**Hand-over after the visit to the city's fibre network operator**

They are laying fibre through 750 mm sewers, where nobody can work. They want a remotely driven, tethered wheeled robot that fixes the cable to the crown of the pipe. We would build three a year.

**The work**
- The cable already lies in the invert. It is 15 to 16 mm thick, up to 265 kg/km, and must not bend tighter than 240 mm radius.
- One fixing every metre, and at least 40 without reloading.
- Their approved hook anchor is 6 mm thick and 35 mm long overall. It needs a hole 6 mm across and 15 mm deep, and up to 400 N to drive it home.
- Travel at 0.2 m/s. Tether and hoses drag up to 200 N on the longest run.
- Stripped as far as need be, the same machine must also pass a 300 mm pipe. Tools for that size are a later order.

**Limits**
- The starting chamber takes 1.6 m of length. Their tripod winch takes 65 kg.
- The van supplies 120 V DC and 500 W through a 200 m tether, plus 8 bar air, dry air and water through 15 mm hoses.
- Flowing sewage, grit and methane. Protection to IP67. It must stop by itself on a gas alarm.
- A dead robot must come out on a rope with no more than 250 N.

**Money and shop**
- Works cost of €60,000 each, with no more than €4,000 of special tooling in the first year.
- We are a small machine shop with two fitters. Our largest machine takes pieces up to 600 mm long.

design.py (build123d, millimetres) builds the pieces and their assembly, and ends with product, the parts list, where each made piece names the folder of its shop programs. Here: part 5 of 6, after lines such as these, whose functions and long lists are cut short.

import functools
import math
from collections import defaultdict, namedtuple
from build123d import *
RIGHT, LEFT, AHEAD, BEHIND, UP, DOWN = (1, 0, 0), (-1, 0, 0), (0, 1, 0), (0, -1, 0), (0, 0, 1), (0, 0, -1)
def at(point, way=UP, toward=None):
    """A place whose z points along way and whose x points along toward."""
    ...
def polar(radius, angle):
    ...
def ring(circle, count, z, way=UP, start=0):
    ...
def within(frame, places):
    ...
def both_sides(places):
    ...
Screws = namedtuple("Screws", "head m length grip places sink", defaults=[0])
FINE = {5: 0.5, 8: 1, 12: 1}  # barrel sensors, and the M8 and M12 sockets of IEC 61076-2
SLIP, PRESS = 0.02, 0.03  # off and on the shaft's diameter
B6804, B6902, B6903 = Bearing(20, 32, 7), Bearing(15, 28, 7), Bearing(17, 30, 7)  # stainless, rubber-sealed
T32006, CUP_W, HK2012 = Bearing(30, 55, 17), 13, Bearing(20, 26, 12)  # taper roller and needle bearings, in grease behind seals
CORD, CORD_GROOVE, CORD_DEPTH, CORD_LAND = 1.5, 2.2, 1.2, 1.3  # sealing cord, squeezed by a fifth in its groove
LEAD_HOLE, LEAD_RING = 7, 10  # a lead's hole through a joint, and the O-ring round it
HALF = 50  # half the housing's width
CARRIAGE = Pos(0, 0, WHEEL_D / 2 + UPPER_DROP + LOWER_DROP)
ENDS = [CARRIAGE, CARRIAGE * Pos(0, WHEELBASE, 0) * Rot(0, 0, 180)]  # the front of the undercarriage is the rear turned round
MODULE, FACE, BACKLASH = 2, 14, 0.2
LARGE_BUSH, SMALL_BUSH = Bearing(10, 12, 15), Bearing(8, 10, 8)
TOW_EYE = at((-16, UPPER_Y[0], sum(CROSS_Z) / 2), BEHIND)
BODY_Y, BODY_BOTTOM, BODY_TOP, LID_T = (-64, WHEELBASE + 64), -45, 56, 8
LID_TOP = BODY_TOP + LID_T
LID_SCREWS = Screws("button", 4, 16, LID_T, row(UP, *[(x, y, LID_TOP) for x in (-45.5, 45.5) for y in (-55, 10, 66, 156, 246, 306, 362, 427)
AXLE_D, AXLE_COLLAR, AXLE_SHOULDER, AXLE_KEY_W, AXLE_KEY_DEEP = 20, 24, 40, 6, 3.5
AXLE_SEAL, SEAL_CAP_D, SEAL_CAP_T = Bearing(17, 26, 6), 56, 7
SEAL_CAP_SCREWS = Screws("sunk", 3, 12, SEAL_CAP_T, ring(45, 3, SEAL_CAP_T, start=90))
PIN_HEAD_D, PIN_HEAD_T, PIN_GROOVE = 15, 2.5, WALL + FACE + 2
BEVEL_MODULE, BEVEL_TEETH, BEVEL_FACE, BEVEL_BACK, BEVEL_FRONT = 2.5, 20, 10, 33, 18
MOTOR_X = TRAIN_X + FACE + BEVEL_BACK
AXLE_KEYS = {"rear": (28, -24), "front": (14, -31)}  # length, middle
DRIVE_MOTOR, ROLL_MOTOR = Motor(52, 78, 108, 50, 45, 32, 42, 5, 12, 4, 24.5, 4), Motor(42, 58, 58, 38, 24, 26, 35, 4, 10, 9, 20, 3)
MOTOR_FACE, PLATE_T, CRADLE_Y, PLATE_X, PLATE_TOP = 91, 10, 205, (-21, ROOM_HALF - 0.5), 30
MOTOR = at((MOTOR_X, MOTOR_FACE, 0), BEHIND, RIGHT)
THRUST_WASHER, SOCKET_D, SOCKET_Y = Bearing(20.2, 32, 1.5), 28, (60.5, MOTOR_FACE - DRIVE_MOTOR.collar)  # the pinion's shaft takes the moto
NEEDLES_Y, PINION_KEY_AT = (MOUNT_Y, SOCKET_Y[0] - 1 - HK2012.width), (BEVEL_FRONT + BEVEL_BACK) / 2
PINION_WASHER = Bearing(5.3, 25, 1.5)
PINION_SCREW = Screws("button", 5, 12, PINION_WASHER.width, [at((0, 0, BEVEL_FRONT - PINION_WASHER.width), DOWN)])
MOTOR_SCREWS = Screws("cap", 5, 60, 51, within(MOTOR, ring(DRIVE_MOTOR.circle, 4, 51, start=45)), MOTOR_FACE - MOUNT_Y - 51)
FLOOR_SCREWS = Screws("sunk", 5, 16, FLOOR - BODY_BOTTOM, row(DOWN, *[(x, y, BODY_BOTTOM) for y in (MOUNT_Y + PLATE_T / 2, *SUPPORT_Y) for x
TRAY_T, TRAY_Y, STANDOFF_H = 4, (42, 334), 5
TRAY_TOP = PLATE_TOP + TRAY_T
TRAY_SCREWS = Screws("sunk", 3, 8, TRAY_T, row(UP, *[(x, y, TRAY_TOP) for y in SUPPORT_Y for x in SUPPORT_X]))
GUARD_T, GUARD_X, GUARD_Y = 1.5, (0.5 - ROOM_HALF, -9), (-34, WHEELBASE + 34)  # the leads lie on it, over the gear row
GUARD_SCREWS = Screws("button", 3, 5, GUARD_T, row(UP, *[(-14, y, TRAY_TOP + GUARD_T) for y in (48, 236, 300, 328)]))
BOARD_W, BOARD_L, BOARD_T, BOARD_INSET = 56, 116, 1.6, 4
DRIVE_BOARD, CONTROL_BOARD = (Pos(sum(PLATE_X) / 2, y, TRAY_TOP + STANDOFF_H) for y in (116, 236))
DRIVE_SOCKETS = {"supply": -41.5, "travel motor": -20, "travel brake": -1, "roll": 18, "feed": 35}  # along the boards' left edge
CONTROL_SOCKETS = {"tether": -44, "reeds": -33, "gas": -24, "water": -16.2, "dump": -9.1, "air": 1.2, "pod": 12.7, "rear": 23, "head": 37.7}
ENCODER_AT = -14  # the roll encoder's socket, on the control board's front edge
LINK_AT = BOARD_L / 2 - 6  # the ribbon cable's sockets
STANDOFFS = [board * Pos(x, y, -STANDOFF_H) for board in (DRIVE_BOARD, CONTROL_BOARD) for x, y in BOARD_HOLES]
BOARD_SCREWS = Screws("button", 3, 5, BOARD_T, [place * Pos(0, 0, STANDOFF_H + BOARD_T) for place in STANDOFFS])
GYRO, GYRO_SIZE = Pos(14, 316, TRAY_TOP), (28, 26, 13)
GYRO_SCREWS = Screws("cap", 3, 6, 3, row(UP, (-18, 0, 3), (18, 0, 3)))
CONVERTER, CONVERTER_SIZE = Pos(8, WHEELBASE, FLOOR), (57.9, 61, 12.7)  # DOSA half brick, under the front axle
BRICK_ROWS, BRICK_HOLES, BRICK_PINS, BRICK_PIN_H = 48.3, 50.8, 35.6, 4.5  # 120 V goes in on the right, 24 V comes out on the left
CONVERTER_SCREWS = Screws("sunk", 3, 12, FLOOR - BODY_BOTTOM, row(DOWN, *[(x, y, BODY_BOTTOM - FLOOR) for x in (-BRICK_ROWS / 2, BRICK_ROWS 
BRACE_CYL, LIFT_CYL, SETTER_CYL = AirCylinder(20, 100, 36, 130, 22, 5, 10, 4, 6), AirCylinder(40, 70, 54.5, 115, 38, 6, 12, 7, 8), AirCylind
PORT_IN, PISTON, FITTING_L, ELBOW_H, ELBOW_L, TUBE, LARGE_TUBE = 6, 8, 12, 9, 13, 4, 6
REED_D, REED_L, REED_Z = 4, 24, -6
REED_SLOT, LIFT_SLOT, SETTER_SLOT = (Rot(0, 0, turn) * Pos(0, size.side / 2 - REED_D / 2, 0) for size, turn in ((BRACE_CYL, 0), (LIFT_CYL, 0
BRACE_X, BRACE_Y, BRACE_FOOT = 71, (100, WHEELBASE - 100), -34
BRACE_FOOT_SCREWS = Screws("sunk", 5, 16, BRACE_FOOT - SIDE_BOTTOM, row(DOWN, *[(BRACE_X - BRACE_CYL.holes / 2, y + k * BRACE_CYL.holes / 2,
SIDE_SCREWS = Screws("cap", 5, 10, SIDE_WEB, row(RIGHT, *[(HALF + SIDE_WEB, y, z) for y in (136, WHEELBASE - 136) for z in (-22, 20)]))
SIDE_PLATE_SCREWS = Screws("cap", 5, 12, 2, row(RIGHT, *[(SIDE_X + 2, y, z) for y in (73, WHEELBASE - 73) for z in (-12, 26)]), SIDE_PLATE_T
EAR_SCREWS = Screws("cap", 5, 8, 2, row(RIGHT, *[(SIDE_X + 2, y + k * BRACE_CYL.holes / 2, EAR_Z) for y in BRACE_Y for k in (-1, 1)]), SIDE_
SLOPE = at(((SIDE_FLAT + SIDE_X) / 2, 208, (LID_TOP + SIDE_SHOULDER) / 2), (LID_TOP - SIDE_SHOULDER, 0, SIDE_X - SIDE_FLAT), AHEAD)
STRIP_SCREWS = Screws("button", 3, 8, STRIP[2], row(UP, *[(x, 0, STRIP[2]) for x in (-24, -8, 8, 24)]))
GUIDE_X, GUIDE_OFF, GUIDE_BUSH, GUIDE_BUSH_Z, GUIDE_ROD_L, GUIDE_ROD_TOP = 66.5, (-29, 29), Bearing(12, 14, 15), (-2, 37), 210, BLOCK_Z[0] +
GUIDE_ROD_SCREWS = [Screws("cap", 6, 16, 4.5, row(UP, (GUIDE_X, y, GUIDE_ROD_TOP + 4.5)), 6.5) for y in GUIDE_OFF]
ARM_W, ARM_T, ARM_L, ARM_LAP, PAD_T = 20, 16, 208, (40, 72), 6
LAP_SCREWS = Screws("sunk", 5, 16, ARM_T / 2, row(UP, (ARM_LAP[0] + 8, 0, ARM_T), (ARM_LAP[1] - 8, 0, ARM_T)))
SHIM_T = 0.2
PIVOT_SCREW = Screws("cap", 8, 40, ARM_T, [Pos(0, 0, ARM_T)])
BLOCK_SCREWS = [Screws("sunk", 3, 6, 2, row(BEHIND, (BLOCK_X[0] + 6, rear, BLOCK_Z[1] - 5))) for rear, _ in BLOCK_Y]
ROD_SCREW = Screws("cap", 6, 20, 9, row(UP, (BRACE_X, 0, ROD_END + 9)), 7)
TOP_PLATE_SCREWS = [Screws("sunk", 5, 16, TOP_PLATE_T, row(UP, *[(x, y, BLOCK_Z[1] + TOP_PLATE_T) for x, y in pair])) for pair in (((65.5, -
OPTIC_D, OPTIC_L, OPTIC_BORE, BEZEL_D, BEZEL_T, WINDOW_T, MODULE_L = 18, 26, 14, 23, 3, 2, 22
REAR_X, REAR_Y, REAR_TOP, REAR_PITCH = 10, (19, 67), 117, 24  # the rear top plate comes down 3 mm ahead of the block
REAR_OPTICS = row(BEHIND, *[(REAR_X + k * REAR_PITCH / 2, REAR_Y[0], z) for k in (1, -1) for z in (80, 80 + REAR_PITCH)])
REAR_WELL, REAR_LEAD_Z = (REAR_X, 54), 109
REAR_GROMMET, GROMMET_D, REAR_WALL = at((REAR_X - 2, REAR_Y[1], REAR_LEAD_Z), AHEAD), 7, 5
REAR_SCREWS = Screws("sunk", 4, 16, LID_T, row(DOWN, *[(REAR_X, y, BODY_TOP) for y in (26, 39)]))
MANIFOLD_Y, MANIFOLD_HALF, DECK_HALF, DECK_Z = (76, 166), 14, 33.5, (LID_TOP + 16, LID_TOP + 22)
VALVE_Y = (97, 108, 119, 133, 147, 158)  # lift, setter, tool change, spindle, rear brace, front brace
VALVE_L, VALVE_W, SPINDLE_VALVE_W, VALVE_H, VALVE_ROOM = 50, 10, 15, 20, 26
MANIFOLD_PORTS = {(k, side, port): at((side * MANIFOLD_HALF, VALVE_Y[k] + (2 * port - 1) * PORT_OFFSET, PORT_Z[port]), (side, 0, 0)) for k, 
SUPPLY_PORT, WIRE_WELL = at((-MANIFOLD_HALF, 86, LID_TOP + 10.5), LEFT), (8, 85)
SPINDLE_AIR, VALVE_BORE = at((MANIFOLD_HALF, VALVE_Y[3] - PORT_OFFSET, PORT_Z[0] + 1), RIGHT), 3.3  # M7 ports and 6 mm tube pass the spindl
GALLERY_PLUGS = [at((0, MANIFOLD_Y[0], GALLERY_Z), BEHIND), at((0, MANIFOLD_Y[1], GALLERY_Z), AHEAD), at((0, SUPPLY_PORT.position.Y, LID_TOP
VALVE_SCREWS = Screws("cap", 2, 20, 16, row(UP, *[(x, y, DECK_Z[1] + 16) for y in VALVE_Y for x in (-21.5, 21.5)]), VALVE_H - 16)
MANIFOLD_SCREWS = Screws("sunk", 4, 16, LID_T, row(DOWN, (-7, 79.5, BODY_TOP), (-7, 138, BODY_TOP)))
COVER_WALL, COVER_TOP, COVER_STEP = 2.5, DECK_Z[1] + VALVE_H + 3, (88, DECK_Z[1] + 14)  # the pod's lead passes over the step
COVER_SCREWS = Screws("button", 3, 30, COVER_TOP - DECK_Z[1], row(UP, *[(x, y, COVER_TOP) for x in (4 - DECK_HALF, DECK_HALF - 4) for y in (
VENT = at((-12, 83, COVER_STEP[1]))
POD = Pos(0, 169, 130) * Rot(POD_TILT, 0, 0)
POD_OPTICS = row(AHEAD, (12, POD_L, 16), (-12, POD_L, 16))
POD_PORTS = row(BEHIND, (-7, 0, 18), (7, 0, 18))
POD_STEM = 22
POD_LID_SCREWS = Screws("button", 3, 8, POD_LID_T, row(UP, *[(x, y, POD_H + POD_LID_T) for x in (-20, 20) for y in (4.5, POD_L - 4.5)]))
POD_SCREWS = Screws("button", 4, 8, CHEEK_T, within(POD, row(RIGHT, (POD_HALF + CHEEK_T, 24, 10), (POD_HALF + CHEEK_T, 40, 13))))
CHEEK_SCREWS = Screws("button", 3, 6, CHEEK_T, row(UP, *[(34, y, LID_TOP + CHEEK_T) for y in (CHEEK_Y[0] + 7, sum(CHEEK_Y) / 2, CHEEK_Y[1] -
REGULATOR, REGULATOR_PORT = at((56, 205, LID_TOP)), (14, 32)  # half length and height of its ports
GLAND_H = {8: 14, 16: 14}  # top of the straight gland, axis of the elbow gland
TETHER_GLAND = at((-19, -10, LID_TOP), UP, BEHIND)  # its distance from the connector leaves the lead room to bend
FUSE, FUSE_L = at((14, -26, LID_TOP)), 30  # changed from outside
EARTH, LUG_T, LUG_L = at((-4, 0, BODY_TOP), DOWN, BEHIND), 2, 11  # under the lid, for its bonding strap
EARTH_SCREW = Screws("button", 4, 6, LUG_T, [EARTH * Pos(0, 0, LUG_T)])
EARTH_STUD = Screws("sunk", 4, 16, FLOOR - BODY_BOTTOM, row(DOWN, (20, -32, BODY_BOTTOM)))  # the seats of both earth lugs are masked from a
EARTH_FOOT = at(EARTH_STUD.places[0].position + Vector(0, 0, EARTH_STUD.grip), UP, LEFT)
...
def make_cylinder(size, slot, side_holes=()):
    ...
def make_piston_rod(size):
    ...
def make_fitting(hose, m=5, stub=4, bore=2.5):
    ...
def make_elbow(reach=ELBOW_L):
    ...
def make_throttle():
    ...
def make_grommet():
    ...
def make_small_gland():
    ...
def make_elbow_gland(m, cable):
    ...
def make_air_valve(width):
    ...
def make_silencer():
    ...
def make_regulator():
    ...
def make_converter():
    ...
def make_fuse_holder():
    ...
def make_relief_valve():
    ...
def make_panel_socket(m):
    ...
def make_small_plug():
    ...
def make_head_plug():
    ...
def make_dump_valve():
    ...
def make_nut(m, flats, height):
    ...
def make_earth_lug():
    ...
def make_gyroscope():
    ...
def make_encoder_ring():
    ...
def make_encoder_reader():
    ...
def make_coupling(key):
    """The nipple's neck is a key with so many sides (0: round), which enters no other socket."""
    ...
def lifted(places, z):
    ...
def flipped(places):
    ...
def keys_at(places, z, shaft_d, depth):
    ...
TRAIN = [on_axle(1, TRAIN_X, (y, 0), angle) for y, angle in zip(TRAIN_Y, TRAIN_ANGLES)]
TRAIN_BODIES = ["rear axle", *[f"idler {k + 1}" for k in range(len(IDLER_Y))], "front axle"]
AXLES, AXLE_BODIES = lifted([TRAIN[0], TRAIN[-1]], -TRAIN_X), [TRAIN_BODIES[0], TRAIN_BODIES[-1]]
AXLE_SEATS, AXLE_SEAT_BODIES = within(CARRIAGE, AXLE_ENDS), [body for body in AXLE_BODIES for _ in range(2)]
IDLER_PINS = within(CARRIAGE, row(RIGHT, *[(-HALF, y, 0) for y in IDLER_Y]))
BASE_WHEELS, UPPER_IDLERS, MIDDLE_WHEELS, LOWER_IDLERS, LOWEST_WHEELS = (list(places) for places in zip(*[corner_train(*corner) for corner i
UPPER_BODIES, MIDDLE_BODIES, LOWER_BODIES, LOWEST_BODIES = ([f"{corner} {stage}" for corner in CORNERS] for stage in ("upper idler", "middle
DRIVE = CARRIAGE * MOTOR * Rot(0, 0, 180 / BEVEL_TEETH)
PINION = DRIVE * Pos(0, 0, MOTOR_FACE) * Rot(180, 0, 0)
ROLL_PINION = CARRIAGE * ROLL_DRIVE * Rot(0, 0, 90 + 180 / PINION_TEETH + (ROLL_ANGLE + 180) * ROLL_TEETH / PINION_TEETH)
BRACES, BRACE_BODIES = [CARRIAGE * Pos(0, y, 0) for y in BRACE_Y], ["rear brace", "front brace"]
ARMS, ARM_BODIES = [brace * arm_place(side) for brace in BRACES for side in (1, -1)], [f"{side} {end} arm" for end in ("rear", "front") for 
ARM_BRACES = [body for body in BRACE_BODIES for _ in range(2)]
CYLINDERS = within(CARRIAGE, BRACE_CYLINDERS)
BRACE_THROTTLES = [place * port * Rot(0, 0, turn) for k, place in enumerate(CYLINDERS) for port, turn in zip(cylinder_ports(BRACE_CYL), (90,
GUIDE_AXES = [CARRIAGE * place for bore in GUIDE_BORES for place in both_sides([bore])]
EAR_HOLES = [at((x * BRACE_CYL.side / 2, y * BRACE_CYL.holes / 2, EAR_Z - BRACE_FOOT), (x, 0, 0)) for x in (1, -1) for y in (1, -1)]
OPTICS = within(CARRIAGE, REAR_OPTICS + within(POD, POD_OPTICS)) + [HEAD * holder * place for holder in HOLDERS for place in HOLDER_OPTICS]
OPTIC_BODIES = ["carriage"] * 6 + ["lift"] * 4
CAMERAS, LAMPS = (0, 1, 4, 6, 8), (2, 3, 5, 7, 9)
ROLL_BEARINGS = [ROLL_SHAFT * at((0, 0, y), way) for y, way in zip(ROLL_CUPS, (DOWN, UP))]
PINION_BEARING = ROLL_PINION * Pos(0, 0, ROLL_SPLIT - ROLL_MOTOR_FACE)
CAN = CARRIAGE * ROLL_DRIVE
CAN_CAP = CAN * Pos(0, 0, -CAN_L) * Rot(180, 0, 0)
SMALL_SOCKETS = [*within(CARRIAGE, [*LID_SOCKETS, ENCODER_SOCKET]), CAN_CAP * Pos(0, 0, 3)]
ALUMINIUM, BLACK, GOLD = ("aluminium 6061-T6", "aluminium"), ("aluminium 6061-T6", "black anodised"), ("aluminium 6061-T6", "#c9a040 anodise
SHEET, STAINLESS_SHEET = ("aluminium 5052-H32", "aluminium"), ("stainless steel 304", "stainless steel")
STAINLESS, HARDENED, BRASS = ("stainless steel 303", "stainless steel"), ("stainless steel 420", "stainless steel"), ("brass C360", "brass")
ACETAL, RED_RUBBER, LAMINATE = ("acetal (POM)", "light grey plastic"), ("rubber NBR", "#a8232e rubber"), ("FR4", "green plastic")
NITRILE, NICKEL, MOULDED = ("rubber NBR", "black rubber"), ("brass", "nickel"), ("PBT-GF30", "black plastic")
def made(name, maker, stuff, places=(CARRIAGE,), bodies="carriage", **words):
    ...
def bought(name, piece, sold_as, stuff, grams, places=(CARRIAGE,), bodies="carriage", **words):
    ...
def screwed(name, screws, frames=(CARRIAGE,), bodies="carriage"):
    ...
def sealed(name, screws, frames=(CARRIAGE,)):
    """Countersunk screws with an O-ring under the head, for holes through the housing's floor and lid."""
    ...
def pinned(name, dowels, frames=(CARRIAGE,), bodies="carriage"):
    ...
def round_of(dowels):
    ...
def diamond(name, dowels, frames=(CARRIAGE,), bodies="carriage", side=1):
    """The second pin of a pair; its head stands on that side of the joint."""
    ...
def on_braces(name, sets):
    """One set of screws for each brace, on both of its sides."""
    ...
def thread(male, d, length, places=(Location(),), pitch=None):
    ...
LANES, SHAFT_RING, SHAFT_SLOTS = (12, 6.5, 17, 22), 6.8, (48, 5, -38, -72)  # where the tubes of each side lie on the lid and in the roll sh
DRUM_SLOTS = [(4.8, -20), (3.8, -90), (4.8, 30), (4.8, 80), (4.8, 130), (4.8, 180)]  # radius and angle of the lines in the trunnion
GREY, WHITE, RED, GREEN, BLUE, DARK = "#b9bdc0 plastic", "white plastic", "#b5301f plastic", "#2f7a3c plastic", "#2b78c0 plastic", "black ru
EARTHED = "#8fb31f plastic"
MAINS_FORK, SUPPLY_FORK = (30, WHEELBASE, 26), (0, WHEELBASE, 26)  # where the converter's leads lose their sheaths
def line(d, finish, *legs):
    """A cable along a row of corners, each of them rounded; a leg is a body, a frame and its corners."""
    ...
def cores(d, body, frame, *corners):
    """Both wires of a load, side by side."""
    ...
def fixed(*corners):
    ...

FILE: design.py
def out_of(place, *heights):
    return [tuple((place * Pos(0, 0, z)).position) for z in heights]


def from_valve(k, side, port, x):
    _, y, z = MANIFOLD_PORTS[k, side, port].position
    return [(side * (MANIFOLD_HALF + 4), y, z), (side * x, y, z)]


def to_head(side, k, *start):
    """Along the lid, down into the roll shaft, and out of the riser."""
    (x, z), lane, lane_z = polar(SHAFT_RING, SHAFT_SLOTS[k]), side * LANES[k], LID_TOP + 5
    return [fixed(*start, (lane, 400, lane_z), (lane, ROLL_BACK - 19, lane_z), (side * x, ROLL_BACK - 8, ROLL_Z + z)), ("head", HEAD, (side * x, *head_loop(side, k)))]


def head_loop(side, k):
    x, z = polar(SHAFT_RING, SHAFT_SLOTS[k])
    return 13 if (side, k) == (1, 1) else 12 - side * x, z


def to_drum(k, finish, start, *legs, d=TUBE):
    (y, z), (u, v) = head_loop(1, k), polar(*DRUM_SLOTS[k])
    loop = ("head", HEAD, (78 - z, y, z), (78 - z, y, 110 - z))
    climb = ("lift", HEAD, (PIVOT_X - z, y, 110 - z), (PIVOT_X + u, y, PIVOT_Z + v))
    return line(d, finish, *to_head(1, k, *start), loop, climb, ("drum", DRUM, (u, DRUM_Y[0] + 10, v)), *legs)


def to_vane(k, finish, x):
    (y, z), front, under = head_loop(-1, k), FRONT_Y[1] + VANE_L + ELBOW_H, BASE_Z[0] - 9
    start = [*from_valve(2, -1, k, 41), (-40, 150, 92 + 5 * k), (-39, 320, 92 + 5 * k)]
    return line(TUBE, finish, *to_head(-1, k, *start), ("head", HEAD, (78 - z, y, z), (78 - z, y, 110 - z)), ("lift", HEAD, (53 + 5 * k, 60, 116), (x + 14, 200, under), (x, front, under), (x, front, PIVOT_Z - 24)))


def from_drum(d, k, x, *start):
    u, v = polar(*DRUM_SLOTS[k])
    return line(d, DARK, ("drum", DRUM, *start, (u, DRUM_Y[0] + 8, v)), ("lift", HEAD, (PIVOT_X + u, 19, PIVOT_Z + v), (x, 19, 255), (x, 19, JUNCTION_Z[0])))


def brace_tubes():
    lines = []
    for side in (1, -1):
        for k, y, way in ((4, BRACE_Y[0], 1), (5, BRACE_Y[1], -1)):
            x, arm = side * BRACE_X, y + way * (BRACE_CYL.side / 2 + ELBOW_H)
            low, high = (BRACE_FOOT + port.position.Z for port in cylinder_ports(BRACE_CYL))
            start = from_valve(k, side, 0, BRACE_X)
            lines.append(line(TUBE, GREY, fixed(*start, (x, start[1][1], 20), (x, arm, 8), (x, arm, low + 5))))
            lines.append(line(TUBE, GREY, fixed(*from_valve(k, side, 1, 41), (side * 41, arm, high), (x - side * 5, arm, high))))
    return lines


def tubes():
    reach, high = REGULATOR_PORT
    rx, ry, rz = REGULATOR.position + Vector(0, 0, high)
    lift_x, water = LIFT_CYL.side / 2 + ELBOW_H, (WATER_VALVE * Pos(3, WATER_PIPE, WATER_TOP + ELBOW_H)).position
    dump, purge = sum(DUMP_X) / 2, PURGE_PORTS[0] * at((0, 0, ELBOW_H), RIGHT)
    lines = [
        line(LARGE_TUBE, GREY, fixed(*out_of(FILTER * at((0, FILTER_PIPE, FILTER_TOP), RIGHT), 18, 48), (-18, -66, 100), (dump, -16, DUMP_PORT_Z), (dump, DUMP_Y[0] + 16, DUMP_PORT_Z))),
        line(LARGE_TUBE, GREY, fixed((dump, DUMP_Y[1] - 16, DUMP_PORT_Z), (dump, SUPPLY_PORT.position.Y, DUMP_PORT_Z), *out_of(SUPPLY_PORT, 4))),
        line(TUBE, GREY, fixed(*out_of(DRY_AIR_ADAPTER * INLET, -12, -45), *out_of(purge, 52, 5))),
        line(TUBE, GREY, fixed(*out_of(PURGE_PORTS[1], 4), *[tuple((POD * POD_PORTS[0] * Pos(0, -y, ELBOW_H)).position) for y in (62.5, 6)])),
    ]
    for side in (1, -1):
        lines.append(line(TUBE, GREY, fixed(*from_valve((1 + side) // 2, side, 0, 41), (side * 41, 126, rz + 4), (side * rx, 178, rz), (side * rx, ry - reach + 8, rz))))
    y, z = head_loop(-1, 2)
    lines.append(line(TUBE, WHITE, *to_head(-1, 2, (-rx, ry + reach - 8, rz), (-rx, 232, rz), (-44, 252, rz + 2), (-44, 320, rz + 2)), ("head", HEAD, (lift_x, y, z), (lift_x, LIFT_Y, -8), (lift_x, LIFT_Y, LIFT_FOOT))))
    y, z = head_loop(-1, 3)
    lines.append(line(TUBE, GREEN, *to_head(-1, 3, *from_valve(0, -1, 1, 44.5), (-44, 135, 91), (-43, 320, 91)), ("head", HEAD, (lift_x, y, z), (lift_x, LIFT_Y - 14, z), (lift_x, LIFT_Y - 14, 50), (lift_x, LIFT_Y, 85), (lift_x, LIFT_Y, LIFT_FOOT + LIFT_CYL.length - 12))))
    setter_y, (wy, wz), setter_top = RAM_Y - SETTER_CYL.side / 2 - ELBOW_H, FRAME_WINDOW, BRIDGE_Z[0] - PORT_IN
    return lines + brace_tubes() + [
        to_vane(0, WHITE, PIVOT_X + 10),
        to_vane(1, GREEN, PIVOT_X - 10),
        to_drum(0, RED, [(rx, ry + reach - 8, rz), (rx, 232, rz), (44, 252, rz), (44, 320, rz)], ("drum", DRUM, (0, setter_y, -1), (0, setter_y, BRIDGE_Z[0] - SETTER_CYL.length + 12))),
        to_drum(1, RED, [*out_of(SPINDLE_AIR, 4, 32), (46, SPINDLE_AIR.position.Y, 109), (35, 200, 109), (38, 300, 109), (38, 345, 80)], ("drum", DRUM, (-12, wy - 2.5, wz + 1), (48, wy - 2.5, wz + 1), (48, wy - 2.5, 68)),
                ("slide", DRUM, *out_of(SPINDLE_PORT, 52, 4)), d=LARGE_TUBE),
        to_drum(2, GREY, [(water.X, water.Y + 6, water.Z), (water.X, -70, water.Z), (44, -30, 72), (45, 30, 72), (43, 76, 103), (39, 150, 103), (39, 320, 102)],
                ("drum", DRUM, (-6, wy + 3.5, wz), (44, wy + 3.5, wz), (44, wy + 3.5, 52)), ("slide", DRUM, *out_of(WATER_PORT, 36, 4))),
        to_drum(3, RED, [*from_valve(1, 1, 1, 41), (40, 150, 93), (43, 320, 91)], ("drum", DRUM, (-26, 86, setter_top - 5), (-26, setter_y, setter_top), (-5, setter_y, setter_top))),
    ]


def to_board(socket, x, z, start):
    """Along its lane on the gear guard or under the lid, then into a socket at the boards' left edge."""
    board, sockets = (DRIVE_BOARD, DRIVE_SOCKETS) if socket in DRIVE_SOCKETS else (CONTROL_BOARD, CONTROL_SOCKETS)
    end = board.position + Vector(5 - BOARD_W / 2, sockets[socket], BOARD_T + 3)
    return [(x, start, z), (x, end.Y + math.copysign(30, start - end.Y), z), (-34, end.Y, end.Z), tuple(end)]


def to_pins(d, side, fork):
    """Both wires from the end of a lead's sheath, past the front axle, to the power pins of one of the converter's rows."""
    x, y, z = CONVERTER.position + Vector(side * BRICK_ROWS / 2, 0, CONVERTER_SIZE[2] + BRICK_PIN_H)
    return [line(d, finish, fixed(fork, (x, y + k * BRICK_PINS / 2, 10), (x, y + k * BRICK_PINS / 2, z))) for k, finish in ((1, RED), (-1, DARK))]


def leads():
    gland, coil, tail = LID_TOP + GLAND_H[16], (WATER_VALVE * Pos(COIL_LEAD)).position, MOTOR_FACE + DRIVE_MOTOR.gearbox + DRIVE_MOTOR.can + DRIVE_MOTOR.tail
    (wx, wy), (hx, hy, _), (gx, gy, _) = WIRE_WELL, HEAD_SOCKET.position, TETHER_GLAND.position
    (fx, fy, _), low, high, splice = FUSE.position, TRAY_TOP + GUARD_T + 2.1, BODY_TOP - 2.5, (*SENSOR_HOLE, 26)
    earth, (rx, ry, _), encoder = [tuple((EARTH_FOOT * Pos(x, 0, LUG_T / 2)).position) for x in (LUG_L + 8, LUG_L)], ROLL_GLAND.position, CONTROL_BOARD.position + Vector(ENCODER_AT, BOARD_L / 2 - 4, BOARD_T + 3)
    setter_slot, lift_slot = SETTER * SETTER_SLOT, LIFT * LIFT_SLOT
    lines = [
        line(8, DARK, fixed(*out_of(CONNECTOR, 8 - BACK_SHELL, -BACK_SHELL - 6), (gx, gy - 40, gland), (gx, gy, gland))),
        line(4, RED, fixed((gx, gy, gland - 4), (gx, gy, 44), (fx - 4.5, fy + 2.5, 44))),
        line(2, EARTHED, fixed((gx + 2, gy - 2, gland - 4), (gx + 2, gy - 2, 50), (-3, -30, 46), (-2, -37, 25), *earth)),
        line(2, EARTHED, fixed(*[tuple((EARTH * Pos(x, 0, LUG_T / 2)).position) for x in (LUG_L, LUG_L + 5)], (2, -40, 44), *earth)),
        line(4, RED, fixed((fx, fy + 5, 44), (fx, -5, 44), (-35.5, 12, low), (-35.5, 326, low), (-24, 347, low), (MAINS_FORK[0], 347, 46), (*MAINS_FORK[:2], 46), MAINS_FORK)),
        *to_pins(2, 1, MAINS_FORK),
        line(3, GREY, fixed((gx - 2, gy + 2, gland - 4), (gx - 2, gy + 2, 49), *to_board("tether", -36, high, 20))),
        line(5, RED, fixed(SUPPLY_FORK, (*SUPPLY_FORK[:2], 44), (-31, 352, 44), *to_board("supply", -31, low + 0.5, 300))),
        *to_pins(3, -1, SUPPLY_FORK),
        line(4, DARK, fixed((MOTOR_X + 10, tail, 0), (MOTOR_X + 10, 341, 0), (MOTOR_X + 10, 341, 48), (-26.5, 343, 46), *to_board("travel motor", -26.5, low, 300))),
        line(3, GREY, fixed((MOTOR_X - 8, tail, 0), (MOTOR_X - 8, 340, 0), (MOTOR_X - 8, 340, 39), (-22.5, 337, 39), *to_board("travel brake", -22.5, low, 300))),
        line(1, GREY, fixed(*[tuple(board.position + Vector(0, y, BOARD_T + z)) for board, y, z in ((DRIVE_BOARD, LINK_AT, 5), (DRIVE_BOARD, LINK_AT, 12), (CONTROL_BOARD, -LINK_AT, 12), (CONTROL_BOARD, -LINK_AT, 5))])),
        line(2, GREY, fixed((8, 303, 43), (8, 290, 43))),
        line(4, DARK, fixed(*out_of(CARRIAGE.inverse() * SMALL_SOCKETS[-1], SMALL_PLUG_L, SMALL_PLUG_L + 5), (rx, ry, 98), (rx, ry, 46), (-22, ry - 8, 50), *to_board("roll", -31.5, high, 236))),
        line(3, DARK, fixed(*out_of(CARRIAGE.inverse() * SMALL_SOCKETS[-1], -6, -21))),
        *cores(1.5, *fixed((0, ROLL_SPLIT - 3, READER_Z - 4.5), (0, ROLL_SPLIT - 4, ENCODER_LEAD_Z), *out_of(ENCODER_SOCKET, SMALL_PLUG_L))),
        line(3, GREY, fixed(*out_of(ENCODER_SOCKET, -6, -36), (encoder.X, 398, 48), (encoder.X, 330, encoder.Z), tuple(encoder))),
        line(3, GREY, fixed(*out_of(GAS_SENSOR, -10, -55), (-16, -39, 44), *to_board("gas", -36, 49.5, 4))),
        line(4, GREY, fixed((coil.X - 6, coil.Y, coil.Z), (coil.X + 20, coil.Y, coil.Z), (coil.X + 20, coil.Y + 22, coil.Z + 22), (COIL_GLAND.position.X + 4, -114, 66), *out_of(COIL_GLAND, 32, -31), (-6, -34, 42), *to_board("water", -35.5, 45.5, 4))),
        line(3, GREY, fixed((wx, wy + 6, DECK_Z[1] + 8), (wx, wy, DECK_Z[1] - 2), (wx, wy, 49), (wx - 4, wy + 22, 51), *to_board("air", -27.5, high, 118))),
        line(4, GREY, fixed(*out_of(POD * POD_PORTS[1], -10, 24), (12, 122, COVER_TOP + 4), (REAR_X - 2, 87, COVER_TOP + 3.5), (REAR_X - 2, 76, REAR_LEAD_Z), (REAR_X - 2, REAR_WELL[1], REAR_LEAD_Z), (REAR_X - 2, REAR_WELL[1], 49), (-23.5, REAR_WELL[1] - 3, 49),
                            *to_board("pod", -23.5, high, 90))),
        line(3, DARK, fixed((REAR_X + 12, REAR_WELL[1] - 12, 80), (REAR_X + 10, REAR_WELL[1] + 1, 79), (REAR_X + 3, REAR_WELL[1] + 1, 62), (REAR_X + 3, REAR_WELL[1], 45), (-19.5, REAR_WELL[1] - 6, 45), *to_board("rear", -19.5, high, 80))),
        line(2.5, DARK, fixed((hx + 2, hy, LID_TOP - 6), (hx + 2, hy, 49), *to_board("feed", -12.5, high, 240))),
        line(2.5, DARK, fixed((hx - 1, hy, LID_TOP - 6), (hx - 1, hy, 50), (hx - 1, 326, 50), *to_board("head", -34, 46, 326))),
        line(2, GREY, fixed(*out_of(LID_SOCKETS[0], -6, -14), *to_board("reeds", -16, high, 90))),
        line(2, GREY, fixed(*out_of(LID_SOCKETS[1], -6, -14), *to_board("reeds", -30, 49, 242))),
        line(2, GREY, fixed(*out_of(LID_SOCKETS[2], -6, -15), *to_board("dump", -36, 41.7, 40))),
        *cores(1.5, *fixed(*out_of(LID_SOCKETS[2], SMALL_PLUG_L, 40), (sum(DUMP_X) / 2, sum(DUMP_Y) / 2, DUMP_TOP + 12), (sum(DUMP_X) / 2, sum(DUMP_Y) / 2, DUMP_TOP))),
        line(6, "#6b4a38 plastic", fixed(*out_of(HEAD_SOCKET * at((0, 0, HEAD_PLUG_H), RIGHT), HEAD_PLUG_L, 50), (-26, 360, 72), (0, 400, LID_TOP + 6), (0, ROLL_BACK - 19, LID_TOP + 6), (0, ROLL_BACK - 7, ROLL_Z)),
             ("head", HEAD, (0, 20, 0), (92, 20, 0), (88, -14, 92), (34, -20, 186)), ("lift", HEAD, (10, -46, 240), *out_of(JUNCTION_SOCKET, JUNCTION_PLUG_L + 21, JUNCTION_PLUG_L))),
        from_drum(4, 4, 2, (-20, FEED_Y, FEED_Z + FEED_SIDE / 2), (-20, FEED_Y, 6)),
        from_drum(3, 5, 8, *out_of(ANCHOR_SENSOR, 4, 14), (SENSOR_X[1] + 14, TOOL_Y - 8, MAGAZINE_TOP + 3.5), (20, TOOL_Y - 8, MAGAZINE_TOP + 3.5), (20, 102, MAGAZINE_TOP), (*SENSOR_HOLE, 62), (*SENSOR_HOLE, 14)),
        line(2, DARK, ("head", HEAD, *out_of(lift_slot, PORT_IN + LIFT_CYL.stroke + 15, LIFT_CYL.length - 18), (-40, LIFT_Y, 110), (-46, 40, 70), (-48, 8, 70)),
             ("lift", HEAD, (-44, 6, 150), (-40, -16, 215), (-30, -16, 287), (-28, 13, 287), (JUNCTION_X[0], 13, 287))),
        # The leads of the home and setter sensors and of the second vane switch end in potted splices
        line(1.5, DARK, ("drum", DRUM, *out_of(HOME_SENSOR, 4, 17), splice)),
        line(1.5, DARK, ("drum", DRUM, *out_of(setter_slot, PORT_IN + SETTER_CYL.stroke + 15, SETTER_CYL.length - 17), (-31, RAM_Y, 17), (-31, 100, 17), splice)),
        line(1.5, DARK, ("lift", HEAD, *out_of(VANE * VANE_SLOTS[1], VANE_L, VANE_L + 5), (PIVOT_X, 266, 166), (29, 266, 160))),
        line(2.5, DARK, ("lift", HEAD, *out_of(VANE * VANE_SLOTS[0], VANE_L, VANE_L + 14), (29, 266, 172), (29, 266, BASE_Z[0] - 4), (41, 150, BASE_Z[0] - 3), (41, 35, BASE_Z[0] - 3), (41, 35, 255), (40, 21, 279), (JUNCTION_X[1], 21, 279))),
    ]
    for a, b in ((0, 1), (1, 3), (3, 2)):
        start, end = (REAR_OPTICS[k] * Pos(0, 0, -MODULE_L) for k in (a, b))
        lines += cores(1, *fixed(*out_of(start, 0, -7.5), *out_of(end, -7.5, 0)))
    for place in POD_OPTICS:
        lines += cores(1, "carriage", CARRIAGE * POD, *out_of(POD_PORTS[1], -10, -20), *out_of(place, -MODULE_L - 14, -MODULE_L))
    for k, y in enumerate(VALVE_Y):
        end, z = VALVE_L / 2, DECK_Z[1] + 2 + 1.5 * k
        lines += cores(0.7, *fixed((end, y - 3, z), (end + 3.5, y - 3, z), (end + 3.5, wy + 3, z), (wx, wy + 3, DECK_Z[1] + 7)))
    for place, y, turn in zip(LID_SOCKETS, BRACE_Y, (-1, 1)):
        slot = (-BRACE_X, y + turn * REED_SLOT.position.Y)
        lines += cores(0.8, *fixed((*slot, REED_Z), (*slot, REED_Z + 8)))
        lines.append(line(2, GREY, fixed((*slot, REED_Z + 8), (*slot, 58), (-BRACE_X, slot[1] + turn * 4.5, 72), (-52, slot[1] + turn * 4, 84), *out_of(place, 40, SMALL_PLUG_L))))
    for k, place in enumerate(OPTICS[6:]):
        x, y, z = (HEAD.inverse() * place * Pos(0, 0, -MODULE_L)).position
        lines += cores(0.8, "lift", HEAD, (x, y, z), (x, y - 6, z))
        way = [(x, y - 6, z), (x, -9, z)] + ([(-34, -6, 280 + 2 * k), (-32, 19, 280 + 3 * k), (JUNCTION_X[0], 19, 280 + 3 * k)] if x < 0 else [(40 + k, -4, 215), (34, 14 + 2 * k, 282), (JUNCTION_X[1], 14 + 2 * k, 282)])
        lines.append(line(2.5, DARK, ("lift", HEAD, *way)))
    return lines

def trailing_lines():
    """Tether, hoses and the fibre cable that is being laid."""
    ends = [[(-68, -300, 24), (-71, -440, -26), (-74, -520, -70)], [(-72, -290, -12), (-93, -400, -53), (-108, -480, -95)], [(5, -300, -61), (-33, -380, -76), (-60, -450, -100)]]
    return [
        line(TETHER_D, "#6f7a6c rubber", fixed(*out_of(CONNECTOR, PLUG_END, BOOT_END + 20), (1, -360, -7), (15, -450, -29), (28, -530, -65))),
        *[line(HOSE_D, GREY, fixed(*out_of(place, COUPLING_L - 12, COUPLING_L + 18), *end)) for place, end in zip(COUPLINGS, ends)],
        line(FIBRE_D, "#1d3f8f plastic", ("lift", CARRIAGE, (-376, 170, 289), (-365, 225, 279), (-348, 285, 275), (-323, 340, 281), (-290, 400, 293), (-253, 452, 299), (-208, 495, 299)),
             ("lift", HEAD, (FIBRE_X, -24, FIBRE_Z), (FIBRE_X, TOOL_Y, FIBRE_Z), *[tuple(on_shoe(angle).position) for angle in range(0, SHOE_ANGLES[1] + 1, 5)], *out_of(on_shoe(SHOE_ANGLES[1]), 50))),
    ]


if __name__ == "__main__":
    TRAVEL_MOTOR = "planetary gear motor 52, 24 V 200 W, 113:1, 30 N m, 45 N m peak, back-drivable, with encoder and a brake that holds under current and is free without"
    ROLLING_MOTOR = "planetary gear motor 42, 24 V 60 W, 156:1, 15 N m, with holding brake"
    FEED_UNIT = "lead screw stepper motor NEMA 11, 24 V 1 A, stainless Tr5 x 1, IP67, with self-wiping polymer nut"
    SPINDLE_UNIT = "right-angle air motor 26, 130 W, 0.2 N m at 6200 rpm, 12000 rpm free, 200 l/min, with dowelled flange, centre water feed and exhaust check valve"
    ANCHOR_UNIT = "J-hook cable anchor with expanding shank and drive pin, for a hole 6 x 15"
    VANE_UNIT = "air vane actuator 63, 90 deg, 4.9 N m at 8 bar"
    RAIL_UNIT = "profile rail and carriage 15, standard, stainless, 150 long"
    FEED_RAIL_UNIT = "profile rail and carriage miniature 12, long, stainless, with scrapers, 95 long"
    MITRE, TAPER = ("hardened mitre gear, module 2.5, 20 teeth, bore 20", ("steel C45", "bright steel"), 105), ("taper roller bearing 32006, 30 x 55 x 17", ("steel", "bright steel"))
    PLUG_UNIT = "underwater cable plug, 12 poles, 250 V 10 A, IP68, with moulded boot"
    GAS_UNIT = "methane sensor head, 24 V 1 W, 4 to 20 mA, with sintered guard"
    WATER_UNIT = "solenoid valve 2/2 for water, G1/4, 24 V 8 W, IP67, with needle valve"
    BRACE_UNIT, LIFT_UNIT, SETTER_UNIT = (f"compact air cylinder {size.bore} x {size.stroke}, M5 ports, inside thread M{size.rod_m}" for size in (BRACE_CYL, LIFT_CYL, SETTER_CYL))
    ELBOW, FITTING = ("miniature push-in elbow M5, 4 mm tube", NICKEL, 4), ("miniature push-in fitting M5, 4 mm tube", NICKEL, 2.5)
    THROTTLE, REED = ("meter-out speed control elbow M5, 4 mm tube", NICKEL, 6), ("reed switch for a round slot of 4 mm, 24 V 0.1 A", MOULDED, 2)
    PORT_THREAD, G_PITCH = thread(True, 5, 4), 1.337
    PIPE_PORT = thread(False, G_QUARTER, 10, [INLET], G_PITCH)
    STAGE_BODIES = MIDDLE_BODIES + LOWEST_BODIES

    def cylinder_threads(size, side_holes=()):
        return thread(False, size.m, 2 * size.m, cylinder_holes(size)) + thread(False, 5, 7, [*cylinder_ports(size), *side_holes])

    def rod_thread(size):
        return thread(False, size.rod_m, 14, [Pos(0, 0, size.length + size.stand)])

    def motor_threads(motor):
        return thread(False, motor.m, 2 * motor.m, ring(motor.circle, 4, 0, start=45))

    def nose_thread(m, place=Location()):
        return thread(True, m, SOCKET_NOSE, [place * Pos(0, 0, SOCKET_FLANGE + SOCKET_NOSE)], FINE[m])

    def socket_threads(m):
        return thread(True, m, 6, pitch=FINE[m]) + nose_thread(m)

    def plug_thread(m):
        return thread(False, m, SOCKET_NOSE - 1, [Pos(0, 0, SOCKET_FLANGE + SOCKET_NOSE)], FINE[m])

    def coupling(name, sides, code, stuff, place):
        return bought(name, make_coupling(sides), f"coded quick coupling G1/4, {code} key, with nipple for 15 mm hose, 12 bar", stuff, 105, [CARRIAGE * place], threads=thread(True, G_QUARTER, COUPLING_THREAD, pitch=G_PITCH))

    def shoulder(name, size, places, bodies="carriage"):
        return bought(name, make_shoulder_screw(size), f"shoulder screw {size.d} x {size.length}, M{size.m}, ISO 7379, stainless", STAINLESS, round(size.d ** 2 / 4), places, bodies, threads=thread(True, size.m, size.thread))

    def key(name, width, length, places, bodies):
        return bought(name, make_key(width, length), f"parallel key DIN6885 A {width} x {width} x {length}, stainless", STAINLESS, round(width ** 2 * length / 136, 1), places, bodies)

    def bush(name, size, places, bodies):
        return bought(name, make_bush(size), f"wrapped composite bush {size.bore} x {size.outside} x {size.width}", ("phosphor bronze", "bronze"), round(size.outside * size.width / 45, 1), places, bodies)

    def race(name, size, places, bodies="carriage"):
        piece = make_inner_ring(size) if "inner" in name else make_outer_ring(size)
        number = {B6804: "BEARING 6804", B6902: "BEARING 6902", B6903: "BEARING 6903"}[size]
        return bought(name, piece, number, HARDENED, 0, places, bodies)

    assembly = Compound(children=[
        *made("Housing", make_housing, BLACK),  # Housing
        *made("Idler pin", make_idler_pin, STAINLESS, IDLER_PINS),  # Idler pin
        *made("Large idler", make_large_idler, HARDENED, TRAIN[1:-1] + lifted(UPPER_IDLERS, -FACE - 1), TRAIN_BODIES[1:-1] + UPPER_BODIES),  # Large idler
        *bush("Large bush", LARGE_BUSH, lifted(TRAIN[1:-1], -0.5) + lifted(UPPER_IDLERS, -FACE - 1.5), TRAIN_BODIES[1:-1] + UPPER_BODIES),  # Large bush
        *bought("Idler clip", make_e_clip(8, 16, 1), "DIN6799 8", STAINLESS, 0, [pin * Pos(0, 0, PIN_GROOVE) * Rot(0, 0, -90) for pin in IDLER_PINS]),  # Idler clip
        *bought("Converter", make_converter(), "DC converter, half brick, 120 V to 24 V, 500 W", ("aluminium", "black plastic"), 110, [CARRIAGE * CONVERTER], threads=thread(False, 3, 6, mouths(CONVERTER_SCREWS))),  # Converter
        *sealed("Converter screw", CONVERTER_SCREWS, [CARRIAGE * CONVERTER]),  # Converter screw
        *made("Motor plate", make_motor_plate, ALUMINIUM),  # Motor plate
        *made("Motor cradle", make_motor_cradle, ALUMINIUM),  # Motor cradle
        *sealed("Floor screw", FLOOR_SCREWS),  # Floor screw
        *bought("Travel motor", make_gear_motor(DRIVE_MOTOR), TRAVEL_MOTOR, ("steel", "blackened steel"), 2050, [CARRIAGE * MOTOR], threads=motor_threads(DRIVE_MOTOR)),  # Travel motor
        *bought("Travel motor shaft", make_motor_shaft(DRIVE_MOTOR), TRAVEL_MOTOR, STAINLESS, 60, [DRIVE], "travel pinion"),  # Travel motor shaft
        *screwed("Motor screw", MOTOR_SCREWS),  # Motor screw
        *bought("Needle bearing", tube(HK2012.bore + PRESS, HK2012.outside, HK2012.width, 0.3), "drawn cup needle bearing HK2012, 20 x 26 x 12", ("steel", "bright steel"), 14, [CARRIAGE * at((MOTOR_X, y, 0), AHEAD) for y in NEEDLES_Y]),  # Needle bearing
        *made("Pinion shaft", make_pinion_shaft, ("case-hardening steel 16MnCr5", "bright steel"), [PINION], "travel pinion"),  # Pinion shaft
        *bought("Thrust washer", tube(*THRUST_WASHER), "composite thrust washer 20 x 32 x 1.5", ("phosphor bronze", "bronze"), 5, lifted([PINION], BEVEL_BACK), "travel pinion"),  # Thrust washer
        *bought("Mitre pinion", make_mitre_gear(), *MITRE, [PINION], "travel pinion"),  # Mitre pinion
        *bought("Mitre gear", make_mitre_gear(), *MITRE, flipped(lifted(AXLES[:1], MOTOR_X)), "rear axle"),  # Mitre gear
        *bought("Pinion washer", tube(*PINION_WASHER), "large or penny washer M5, 25 x 1.5, stainless", STAINLESS, 5.5, flipped(lifted([PINION], BEVEL_FRONT)), "travel pinion"),  # Pinion washer
        *screwed("Pinion screw", PINION_SCREW, [PINION], "travel pinion"),  # Pinion screw
        *made("Rear axle", make_rear_axle, STAINLESS, AXLES[:1], "rear axle"),  # Rear axle
        *made("Front axle", make_front_axle, STAINLESS, AXLES[1:], "front axle"),  # Front axle
        *made("Axle gear", make_axle_gear, HARDENED, [TRAIN[0], TRAIN[-1]], AXLE_BODIES),  # Axle gear
        *key("Long axle key", AXLE_KEY_W, AXLE_KEYS["rear"][0], keys_at(AXLES[:1], AXLE_KEYS["rear"][1], AXLE_D, AXLE_KEY_DEEP), "rear axle"),  # Long axle key
        *key("Short axle key", AXLE_KEY_W, FACE, keys_at(AXLES[1:], AXLE_KEYS["front"][1], AXLE_D, AXLE_KEY_DEEP) + keys_at([ROLL_SHAFT], ROLL_KEY_AT, T32006.bore, AXLE_KEY_DEEP) + keys_at([PINION], PINION_KEY_AT, AXLE_D, AXLE_KEY_DEEP), ["front axle", "head", "travel pinion"]),  # Short axle key
        *race("Axle bearing inner ring", B6903, lifted(AXLE_SEATS, AXLE_SHOULDER - HALF), AXLE_SEAT_BODIES),  # Axle bearing inner ring
        *race("Axle bearing outer ring", B6903, lifted(AXLE_SEATS, AXLE_SHOULDER - HALF)),  # Axle bearing outer ring
        *bought("Cap O-ring", make_o_ring(B6903.outside), "ORING 30x1.5", NITRILE, 0, lifted(AXLE_SEATS, -CORD_DEPTH / 2)),  # Cap O-ring
        *made("Seal cap", make_seal_cap, BLACK, AXLE_SEATS),  # Seal cap
        *bought("Axle seal", make_shaft_seal(AXLE_SEAL), "rotary shaft seal 17 x 26 x 6, type AS, nbr", NITRILE, 3, lifted(AXLE_SEATS, SEAL_CAP_T - AXLE_SEAL.width)),  # Axle seal
        *screwed("Seal cap screw", SEAL_CAP_SCREWS, AXLE_SEATS),  # Seal cap screw
        *made("Board tray", make_board_tray, SHEET),  # Board tray
        *screwed("Tray screw", TRAY_SCREWS),  # Tray screw
        *made("Gear guard", make_gear_guard, SHEET),  # Gear guard
        *screwed("Guard screw", GUARD_SCREWS),  # Guard screw
        *bought("Standoff", make_standoff(), "male-female hexagon standoff M3 x 5 + 6, 5.5 across flats, brass", BRASS, 1.2, within(CARRIAGE, STANDOFFS), threads=thread(True, 3, 5.25, [Pos(0, 0, -0.75)]) + thread(False, 3, 4.2, [Pos(0, 0, STANDOFF_H)])),  # Standoff
        *made("Drive board", make_drive_board, LAMINATE, [CARRIAGE * DRIVE_BOARD]),  # Drive board
        *made("Control board", make_control_board, LAMINATE, [CARRIAGE * CONTROL_BOARD]),  # Control board
        *screwed("Board screw", BOARD_SCREWS),  # Board screw
        *bought("Gyroscope", make_gyroscope(), "gyroscope and tilt sensor, 5 V 0.3 W", ("aluminium", "#b5301f anodised"), 25, [CARRIAGE * GYRO]),  # Gyroscope
        *screwed("Gyroscope screw", GYRO_SCREWS, [CARRIAGE * GYRO]),  # Gyroscope screw

        *bought("Lid cord", make_lid_cord(), "sealing cord ring 1.5 x 1090, nbr", NITRILE, 2.5),  # Lid cord
        *made("Lid", make_lid, BLACK),  # Lid
        *screwed("Lid screw", LID_SCREWS),  # Lid screw
        *bought("Fuse holder", make_fuse_holder(), "panel fuse holder M12 x 1.5, IP68, with 5 x 20 fuse, T 6.3 A, 250 V DC", MOULDED, 9, [CARRIAGE * FUSE], threads=thread(True, 12, 12)),  # Fuse holder
        *bought("Earth lug", make_earth_lug(), "toothed earthing ring terminal M4, with lock washer", NICKEL, 1, within(CARRIAGE, [EARTH, EARTH_FOOT])),  # Earth lug
        *screwed("Earth screw", EARTH_SCREW),  # Earth screw
        *sealed("Earth stud", EARTH_STUD),  # Earth stud
        *bought("Earth nut", make_nut(4, 7, 3.2), "ISO4032 M4", STAINLESS_SHEET, 0, lifted([CARRIAGE * EARTH_FOOT], LUG_T)),  # Earth nut
        *bought("Dump valve", make_dump_valve(), "solenoid valve 3/2, normally open, venting under current, 400 l/min, 8 bar, 6 mm tube, 24 V 2 W, IP67", MOULDED, 45),  # Dump valve
        *screwed("Dump valve screw", DUMP_SCREWS),  # Dump valve screw
        *bought("Relief valve", make_relief_valve(), "pressure relief valve M12 x 1.5, opens at 0.35 bar, 60 l/min at 0.45 bar, IP68", STAINLESS, 20, [CARRIAGE * RELIEF], threads=thread(True, 12, 7)),  # Relief valve
        *bought("Purge elbow", make_elbow(), *ELBOW, [CARRIAGE * PURGE_PORTS[0]], threads=PORT_THREAD),  # Purge elbow
        *bought("Purge fitting", make_fitting(TUBE), *FITTING, [CARRIAGE * PURGE_PORTS[1]], threads=PORT_THREAD),  # Purge fitting
        *bought("Tether gland", make_elbow_gland(16, 8), "elbow cable gland M16 x 1.5, cable 5 to 9 mm, IP68", NICKEL, 38, [CARRIAGE * TETHER_GLAND], threads=thread(True, 16, 7)),  # Tether gland
        *bought("Head socket", make_panel_socket(12), "panel socket M12, mounting thread M12 x 1, 17 poles, 30 V 1.5 A, IP68", NICKEL, 16, [CARRIAGE * HEAD_SOCKET], threads=socket_threads(12)),  # Head socket
        *bought("Head plug", make_head_plug(), "moulded elbow plug M12, 17 poles, 30 V 1.5 A, IP68", MOULDED, 18, [CARRIAGE * HEAD_SOCKET], threads=plug_thread(12)),  # Head plug
        *bought("Small socket", make_panel_socket(8), "panel socket M8, mounting thread M8 x 1, 4 or 6 poles, 30 V 4 A, IP68", NICKEL, 6, SMALL_SOCKETS, threads=socket_threads(8)),  # Small socket
        *bought("Small plug", make_small_plug(), "moulded plug M8, 4 or 6 poles, 30 V 4 A, IP68", MOULDED, 5, SMALL_SOCKETS, threads=plug_thread(8)),  # Small plug
        *bought("Small gland", make_small_gland(), "brass cable gland M8, cable 2.5 to 5 mm, IP68", NICKEL, 7, within(CARRIAGE, [POD * POD_PORTS[1], ROLL_GLAND, COIL_GLAND]), threads=thread(True, 8, 6)),  # Small gland
        *made("Rear camera block", make_rear_camera_block, ALUMINIUM),  # Rear camera block
        *sealed("Rear block screw", REAR_SCREWS),  # Rear block screw
        *made("Optic housing", make_optic_housing, ALUMINIUM, OPTICS, OPTIC_BODIES),  # Optic housing
        *bought("Window", make_dowel(OPTIC_BORE - 0.1, WINDOW_T, 0.1), "sapphire window 13.9 x 2", ("glass", "clear"), 1.2, lifted(OPTICS, BEZEL_T / 2 - WINDOW_T), OPTIC_BODIES),  # Window
        *bought("Rear cord", make_rear_cord(), "O-ring 40 x 1.5, nbr", NITRILE, 0.3),  # Rear cord
        *bought("Lead bung", tube(3, LEAD_HOLE + 0.6, 10, 0.6), "sealing bung for a 3 mm cable, 7 mm hole, nbr", NITRILE, 0.4, [CARRIAGE * Pos(*WIRE_WELL, LID_TOP - 4)]),  # Lead bung
        *bought("Grommet", make_grommet(), "sealing grommet for a 4 mm cable, 7 mm hole, 5 mm wall, nbr", NITRILE, 0.3, [CARRIAGE * REAR_GROMMET]),  # Grommet
        *bought("Camera", make_dowel(OPTIC_BORE - 0.1, MODULE_L, 0.3), "colour camera module 14 x 22, 24 V 1 W", ("aluminium", "#1c2f55 plastic"), 9, lifted([OPTICS[k] for k in CAMERAS], BEZEL_T / 2 - WINDOW_T - MODULE_L), [OPTIC_BODIES[k] for k in CAMERAS]),  # Camera
        *bought("Lamp", make_dowel(OPTIC_BORE - 0.1, MODULE_L, 0.3), "LED lamp module 14 x 22, 24 V 2 W", ("aluminium", "#f1dfae plastic"), 8, lifted([OPTICS[k] for k in LAMPS], BEZEL_T / 2 - WINDOW_T - MODULE_L), [OPTIC_BODIES[k] for k in LAMPS]),  # Lamp
        *made("Manifold", make_manifold, ALUMINIUM),  # Manifold
        *sealed("Manifold screw", MANIFOLD_SCREWS),  # Manifold screw
        *screwed("Gallery plug", Screws("set", 6, 5, 0, GALLERY_PLUGS)),  # Gallery plug
        *bought("Valve fitting", make_fitting(TUBE), *FITTING, within(CARRIAGE, MANIFOLD_PORTS.values()), threads=PORT_THREAD),  # Valve fitting
        *bought("Large fitting", make_fitting(LARGE_TUBE, 7, 5.5, 4), "push-in fitting M7, 6 mm tube", NICKEL, 4, [CARRIAGE * SUPPLY_PORT, CARRIAGE * SPINDLE_AIR, DRUM * SPINDLE_PORT], ["carriage", "carriage", "slide"], threads=thread(True, 7, 5.5)),  # Large fitting
        *bought("Air valve", make_air_valve(VALVE_W), "miniature solenoid valve 5/2 for a manifold, 10 wide, 100 l/min, 8 bar, spring return, 24 V 1 W", MOULDED, 25, [CARRIAGE * Pos(0, y, DECK_Z[1]) for y in VALVE_Y if y != VALVE_Y[3]]),  # Air valve
        *bought("Spindle valve", make_air_valve(SPINDLE_VALVE_W), "miniature solenoid valve 5/2 for a manifold, 15 wide, 280 l/min, 8 bar, spring return, 24 V 1 W", MOULDED, 40, [CARRIAGE * Pos(0, VALVE_Y[3], DECK_Z[1])]),  # Spindle valve
        *screwed("Valve screw", VALVE_SCREWS),  # Valve screw
        *made("Valve cover", make_valve_cover, BLACK),  # Valve cover
        *screwed("Valve cover screw", COVER_SCREWS),  # Valve cover screw
        *bought("Silencer", make_silencer(), "exhaust check valve with silencer M5", BRASS, 2, [CARRIAGE * VENT], threads=thread(True, 5, 3)),  # Silencer
        *made("Pod", make_pod, BLACK, [CARRIAGE * POD]),  # Pod
        *bought("Pod cord", make_pod_cord(), "O-ring 44 x 1.5, nbr", NITRILE, 0.3, [CARRIAGE * POD]),  # Pod cord
        *made("Pod lid", make_pod_lid, BLACK, [CARRIAGE * POD]),  # Pod lid
        *screwed("Pod lid screw", POD_LID_SCREWS, [CARRIAGE * POD]),  # Pod lid screw
        *bought("Pod elbow", make_elbow(POD_STEM), "long push-in elbow M5, 4 mm tube", ("PBT-GF30", BLUE), 2, [CARRIAGE * POD * POD_PORTS[0] * Rot(0, 0, -90)], threads=PORT_THREAD),  # Pod elbow
        *made("Pod cheek", make_pod_cheek, SHEET),  # Pod cheek
        *made("Pod cheek left", make_pod_cheek_left, SHEET),  # Pod cheek left
        *screwed("Pod screw", paired(POD_SCREWS)),  # Pod screw
        *screwed("Cheek screw", paired(CHEEK_SCREWS)),  # Cheek screw

        *made("Side block", make_side_block, BLACK),  # Side block
        *made("Side block left", make_side_block_left, BLACK),  # Side block left
        *screwed("Side screw", paired(SIDE_SCREWS)),  # Side screw
        *made("Rub strip", make_rub_strip, STAINLESS_SHEET, within(CARRIAGE, both_sides([SLOPE]))),  # Rub strip
        *screwed("Rub strip screw", STRIP_SCREWS, within(CARRIAGE, both_sides([SLOPE]))),  # Rub strip screw
        *bought("Regulator", make_regulator(), "miniature pressure regulator with reverse flow, 1 to 8 bar, 4 mm tube, M6 stud", BRASS, 85, within(CARRIAGE, both_sides([REGULATOR])), threads=thread(True, 6, 8)),  # Regulator
        *bought("Brace cylinder", make_cylinder(BRACE_CYL, REED_SLOT, EAR_HOLES), BRACE_UNIT, ALUMINIUM, 290, CYLINDERS, threads=cylinder_threads(BRACE_CYL, EAR_HOLES)),  # Brace cylinder
        *bought("Brace rod", make_piston_rod(BRACE_CYL), BRACE_UNIT, STAINLESS, 80, CYLINDERS, ARM_BRACES, threads=rod_thread(BRACE_CYL)),  # Brace rod
        *bought("Brace throttle", make_throttle(), *THROTTLE, BRACE_THROTTLES, threads=PORT_THREAD),  # Brace throttle
        *bush("Guide bush", GUIDE_BUSH, [place for z in GUIDE_BUSH_Z for place in lifted(GUIDE_AXES, z)], "carriage"),  # Guide bush
        *bought("Guide rod", make_guide_rod(), "ground shaft 12 f7 x 210, hardened stainless, tapped M6", HARDENED, 180, lifted(GUIDE_AXES, GUIDE_ROD_TOP), ARM_BRACES, threads=thread(False, 6, 14)),  # Guide rod
        *bought("Reed switch", make_dowel(REED_D - 0.1, REED_L, 0.3), *REED, [place * REED_SLOT * Pos(0, 0, REED_Z - BRACE_FOOT - REED_L) for place in CYLINDERS[1::2]]),  # Reed switch
        *screwed("Brace foot screw", paired(BRACE_FOOT_SCREWS)),  # Brace foot screw
        *made("Side plate", make_side_plate, ALUMINIUM, ENDS),  # Side plate
        *screwed("Side plate screw", SIDE_PLATE_SCREWS, ENDS),  # Side plate screw
        *screwed("Ear screw", EAR_SCREWS, ENDS),  # Ear screw
        *made("Arm block", make_arm_block, ALUMINIUM, BRACES[:1], "rear brace"),  # Arm block
        *made("Front arm block", make_front_arm_block, ALUMINIUM, BRACES[1:], "front brace"),  # Front arm block
        *made("Arm block left", make_arm_block_left, ALUMINIUM, BRACES[:1], "rear brace"),  # Arm block left
        *made("Front arm block left", make_front_arm_block_left, ALUMINIUM, BRACES[1:], "front brace"),  # Front arm block left
        *screwed("Brace rod screw", paired(ROD_SCREW), BRACES, BRACE_BODIES),  # Brace rod screw
        *on_braces("Guide rod screw", GUIDE_ROD_SCREWS),  # Guide rod screw
        *on_braces("Arm block screw", BLOCK_SCREWS),  # Arm block screw

        *made("Top plate", make_top_plate, ALUMINIUM, BRACES[:1], "rear brace"),  # Top plate
        *made("Front top plate", make_front_top_plate, ALUMINIUM, BRACES[1:], "front brace"),  # Front top plate
        *on_braces("Top plate screw", TOP_PLATE_SCREWS),  # Top plate screw
        *bought("Friction shim", tube(8.4, ARM_W - 1, SHIM_T), "diamond-coated friction shim 8.4 x 19 x 0.2", ("steel", "nickel"), 0.4, lifted(ARMS, -SHIM_T), ARM_BRACES),  # Friction shim
        *made("Arm stub", make_arm_stub, ALUMINIUM, ARMS, ARM_BODIES),  # Arm stub
        *made("Arm bar", make_arm_bar, ALUMINIUM, ARMS, ARM_BODIES),  # Arm bar
        *screwed("Lap screw", LAP_SCREWS, ARMS, ARM_BODIES),  # Lap screw
        *bought("Arm pad", make_arm_pad(), "rubber buffer 16 x 6 with M6 stud", ("rubber NBR", "#c4c6c8 plastic"), 5, [arm * at((ARM_L, 0, ARM_T / 2), RIGHT) for arm in ARMS], ARM_BODIES, threads=thread(True, 6, 10)),  # Arm pad
        *screwed("Pivot screw", PIVOT_SCREW, ARMS, ARM_BRACES),  # Pivot screw

        *made("Roll housing", make_roll_housing, BLACK),  # Roll housing
        *screwed("Roll screw", ROLL_SCREWS),  # Roll screw
        *made("Roll cover", make_roll_cover, BLACK),  # Roll cover
        *screwed("Roll cover screw", ROLL_COVER_SCREWS),  # Roll cover screw
        *pinned("Roll dowel", round_of(ROLL_DOWELS)),  # Roll dowel
        *diamond("Roll diamond pin", ROLL_DOWELS),  # Roll diamond pin
        *bought("Roll cord", make_roll_cord(), "sealing cord ring 1.5 x 380, nbr", NITRILE, 1),  # Roll cord
        *bought("Roll bearing inner ring", make_taper_cone(), *TAPER, 114, ROLL_BEARINGS, "head"),  # Roll bearing inner ring
        *bought("Roll bearing outer ring", make_taper_cup(), *TAPER, 56, ROLL_BEARINGS),  # Roll bearing outer ring
        *race("Pinion bearing inner ring", B6903, [PINION_BEARING], "roll pinion"),  # Pinion bearing inner ring
        *race("Pinion bearing outer ring", B6903, [PINION_BEARING]),  # Pinion bearing outer ring
        *bought("Roll seal", make_shaft_seal(ROLL_SEAL), "rotary shaft seal 35 x 55 x 7, type AS, nbr", NITRILE, 14, within(CARRIAGE, [at((0, ROLL_BACK + ROLL_SEAL.width, ROLL_Z), BEHIND), at((0, ROLL_FRONT - ROLL_SEAL.width, ROLL_Z), AHEAD)])),  # Roll seal
        *made("Roll shaft", make_roll_shaft, STAINLESS, [ROLL_SHAFT], "head", threads=thread(True, T32006.bore, ROLL_NUT_L - 2.5, [Pos(0, 0, ROLL_REAR_BEARING - 2.5)])),  # Roll shaft
        *made("Roll nut", make_roll_nut, STAINLESS, lifted([ROLL_SHAFT], ROLL_REAR_BEARING - ROLL_NUT_L), "head", threads=thread(False, T32006.bore, ROLL_NUT_L, [Pos(0, 0, ROLL_NUT_L)])),  # Roll nut
        *made("Roll gear", make_roll_gear, HARDENED, lifted([ROLL_SHAFT], ROLL_GEAR_Y), "head"),  # Roll gear
        *bought("Encoder ring", make_encoder_ring(), "magnetic encoder ring 30 x 54, absolute", ("steel", "blackened steel"), 65, lifted([ROLL_SHAFT], ROLL_GEAR_Y + FACE), "head"),  # Encoder ring
        *bought("Encoder reader", make_encoder_reader(), "encoder read head, absolute, multiturn without battery, 5 V 0.2 W", MOULDED, 4),  # Encoder reader
        *screwed("Reader screw", READER_SCREWS),  # Reader screw
        *bought("Roll motor", make_gear_motor(ROLL_MOTOR), ROLLING_MOTOR, ("steel", "blackened steel"), 820, [CAN], threads=motor_threads(ROLL_MOTOR)),  # Roll motor
        *bought("Roll motor shaft", make_motor_shaft(ROLL_MOTOR), ROLLING_MOTOR, STAINLESS, 30, [ROLL_PINION], "roll pinion"),  # Roll motor shaft
        *screwed("Roll motor screw", ROLL_MOTOR_SCREWS),  # Roll motor screw
        *made("Roll pinion", make_roll_pinion, HARDENED, lifted([ROLL_PINION], ROLL_MOTOR.collar), "roll pinion"),  # Roll pinion
        *made("Motor can", make_motor_can, BLACK, [CAN]),  # Motor can
        *bought("Can O-ring", make_o_ring(CAN_GROOVE_D, CAN_CORD), "O-ring 45 x 1, nbr", NITRILE, 0.2, lifted([CAN], sum(CAN_GROOVE) / 2)),  # Can O-ring
        *bought("Lead O-ring", make_o_ring(LEAD_RING), "ORING 10x1.5", NITRILE, 0, lifted(within(CARRIAGE, LEAD_JOINTS), -CORD_DEPTH / 2)),  # Lead O-ring
        *bought("Socket O-ring", make_o_ring(SOCKET_RING), "ORING 16x1.5", NITRILE, 0, lifted([CARRIAGE * ENCODER_SOCKET], CORD_DEPTH / 2)),  # Socket O-ring
        *made("Can cap", make_can_cap, BLACK, [CAN_CAP]),  # Can cap
        *screwed("Can screw", Screws("set", 4, 10, 0, CAN_SCREWS)),  # Can screw
        *bought("Eye bolt", make_eye_bolt(), "eye bolt DIN580 M8, 140 kg, stainless A2", STAINLESS, 47, within(CARRIAGE, [TOW_EYE, LIFTING_EYE, TAIL_EYE]), threads=thread(True, 8, 13)),  # Eye bolt

        *made("Riser", make_riser, ALUMINIUM, [HEAD], "head"),  # Riser
        *screwed("Riser screw", RISER_SCREWS, [HEAD], "head"),  # Riser screw
        *bought("Riser dowel", make_dowel(6, 16), "ISO2338 6x16", STAINLESS, 0, [HEAD * RISER_DOWEL], "head"),  # Riser dowel
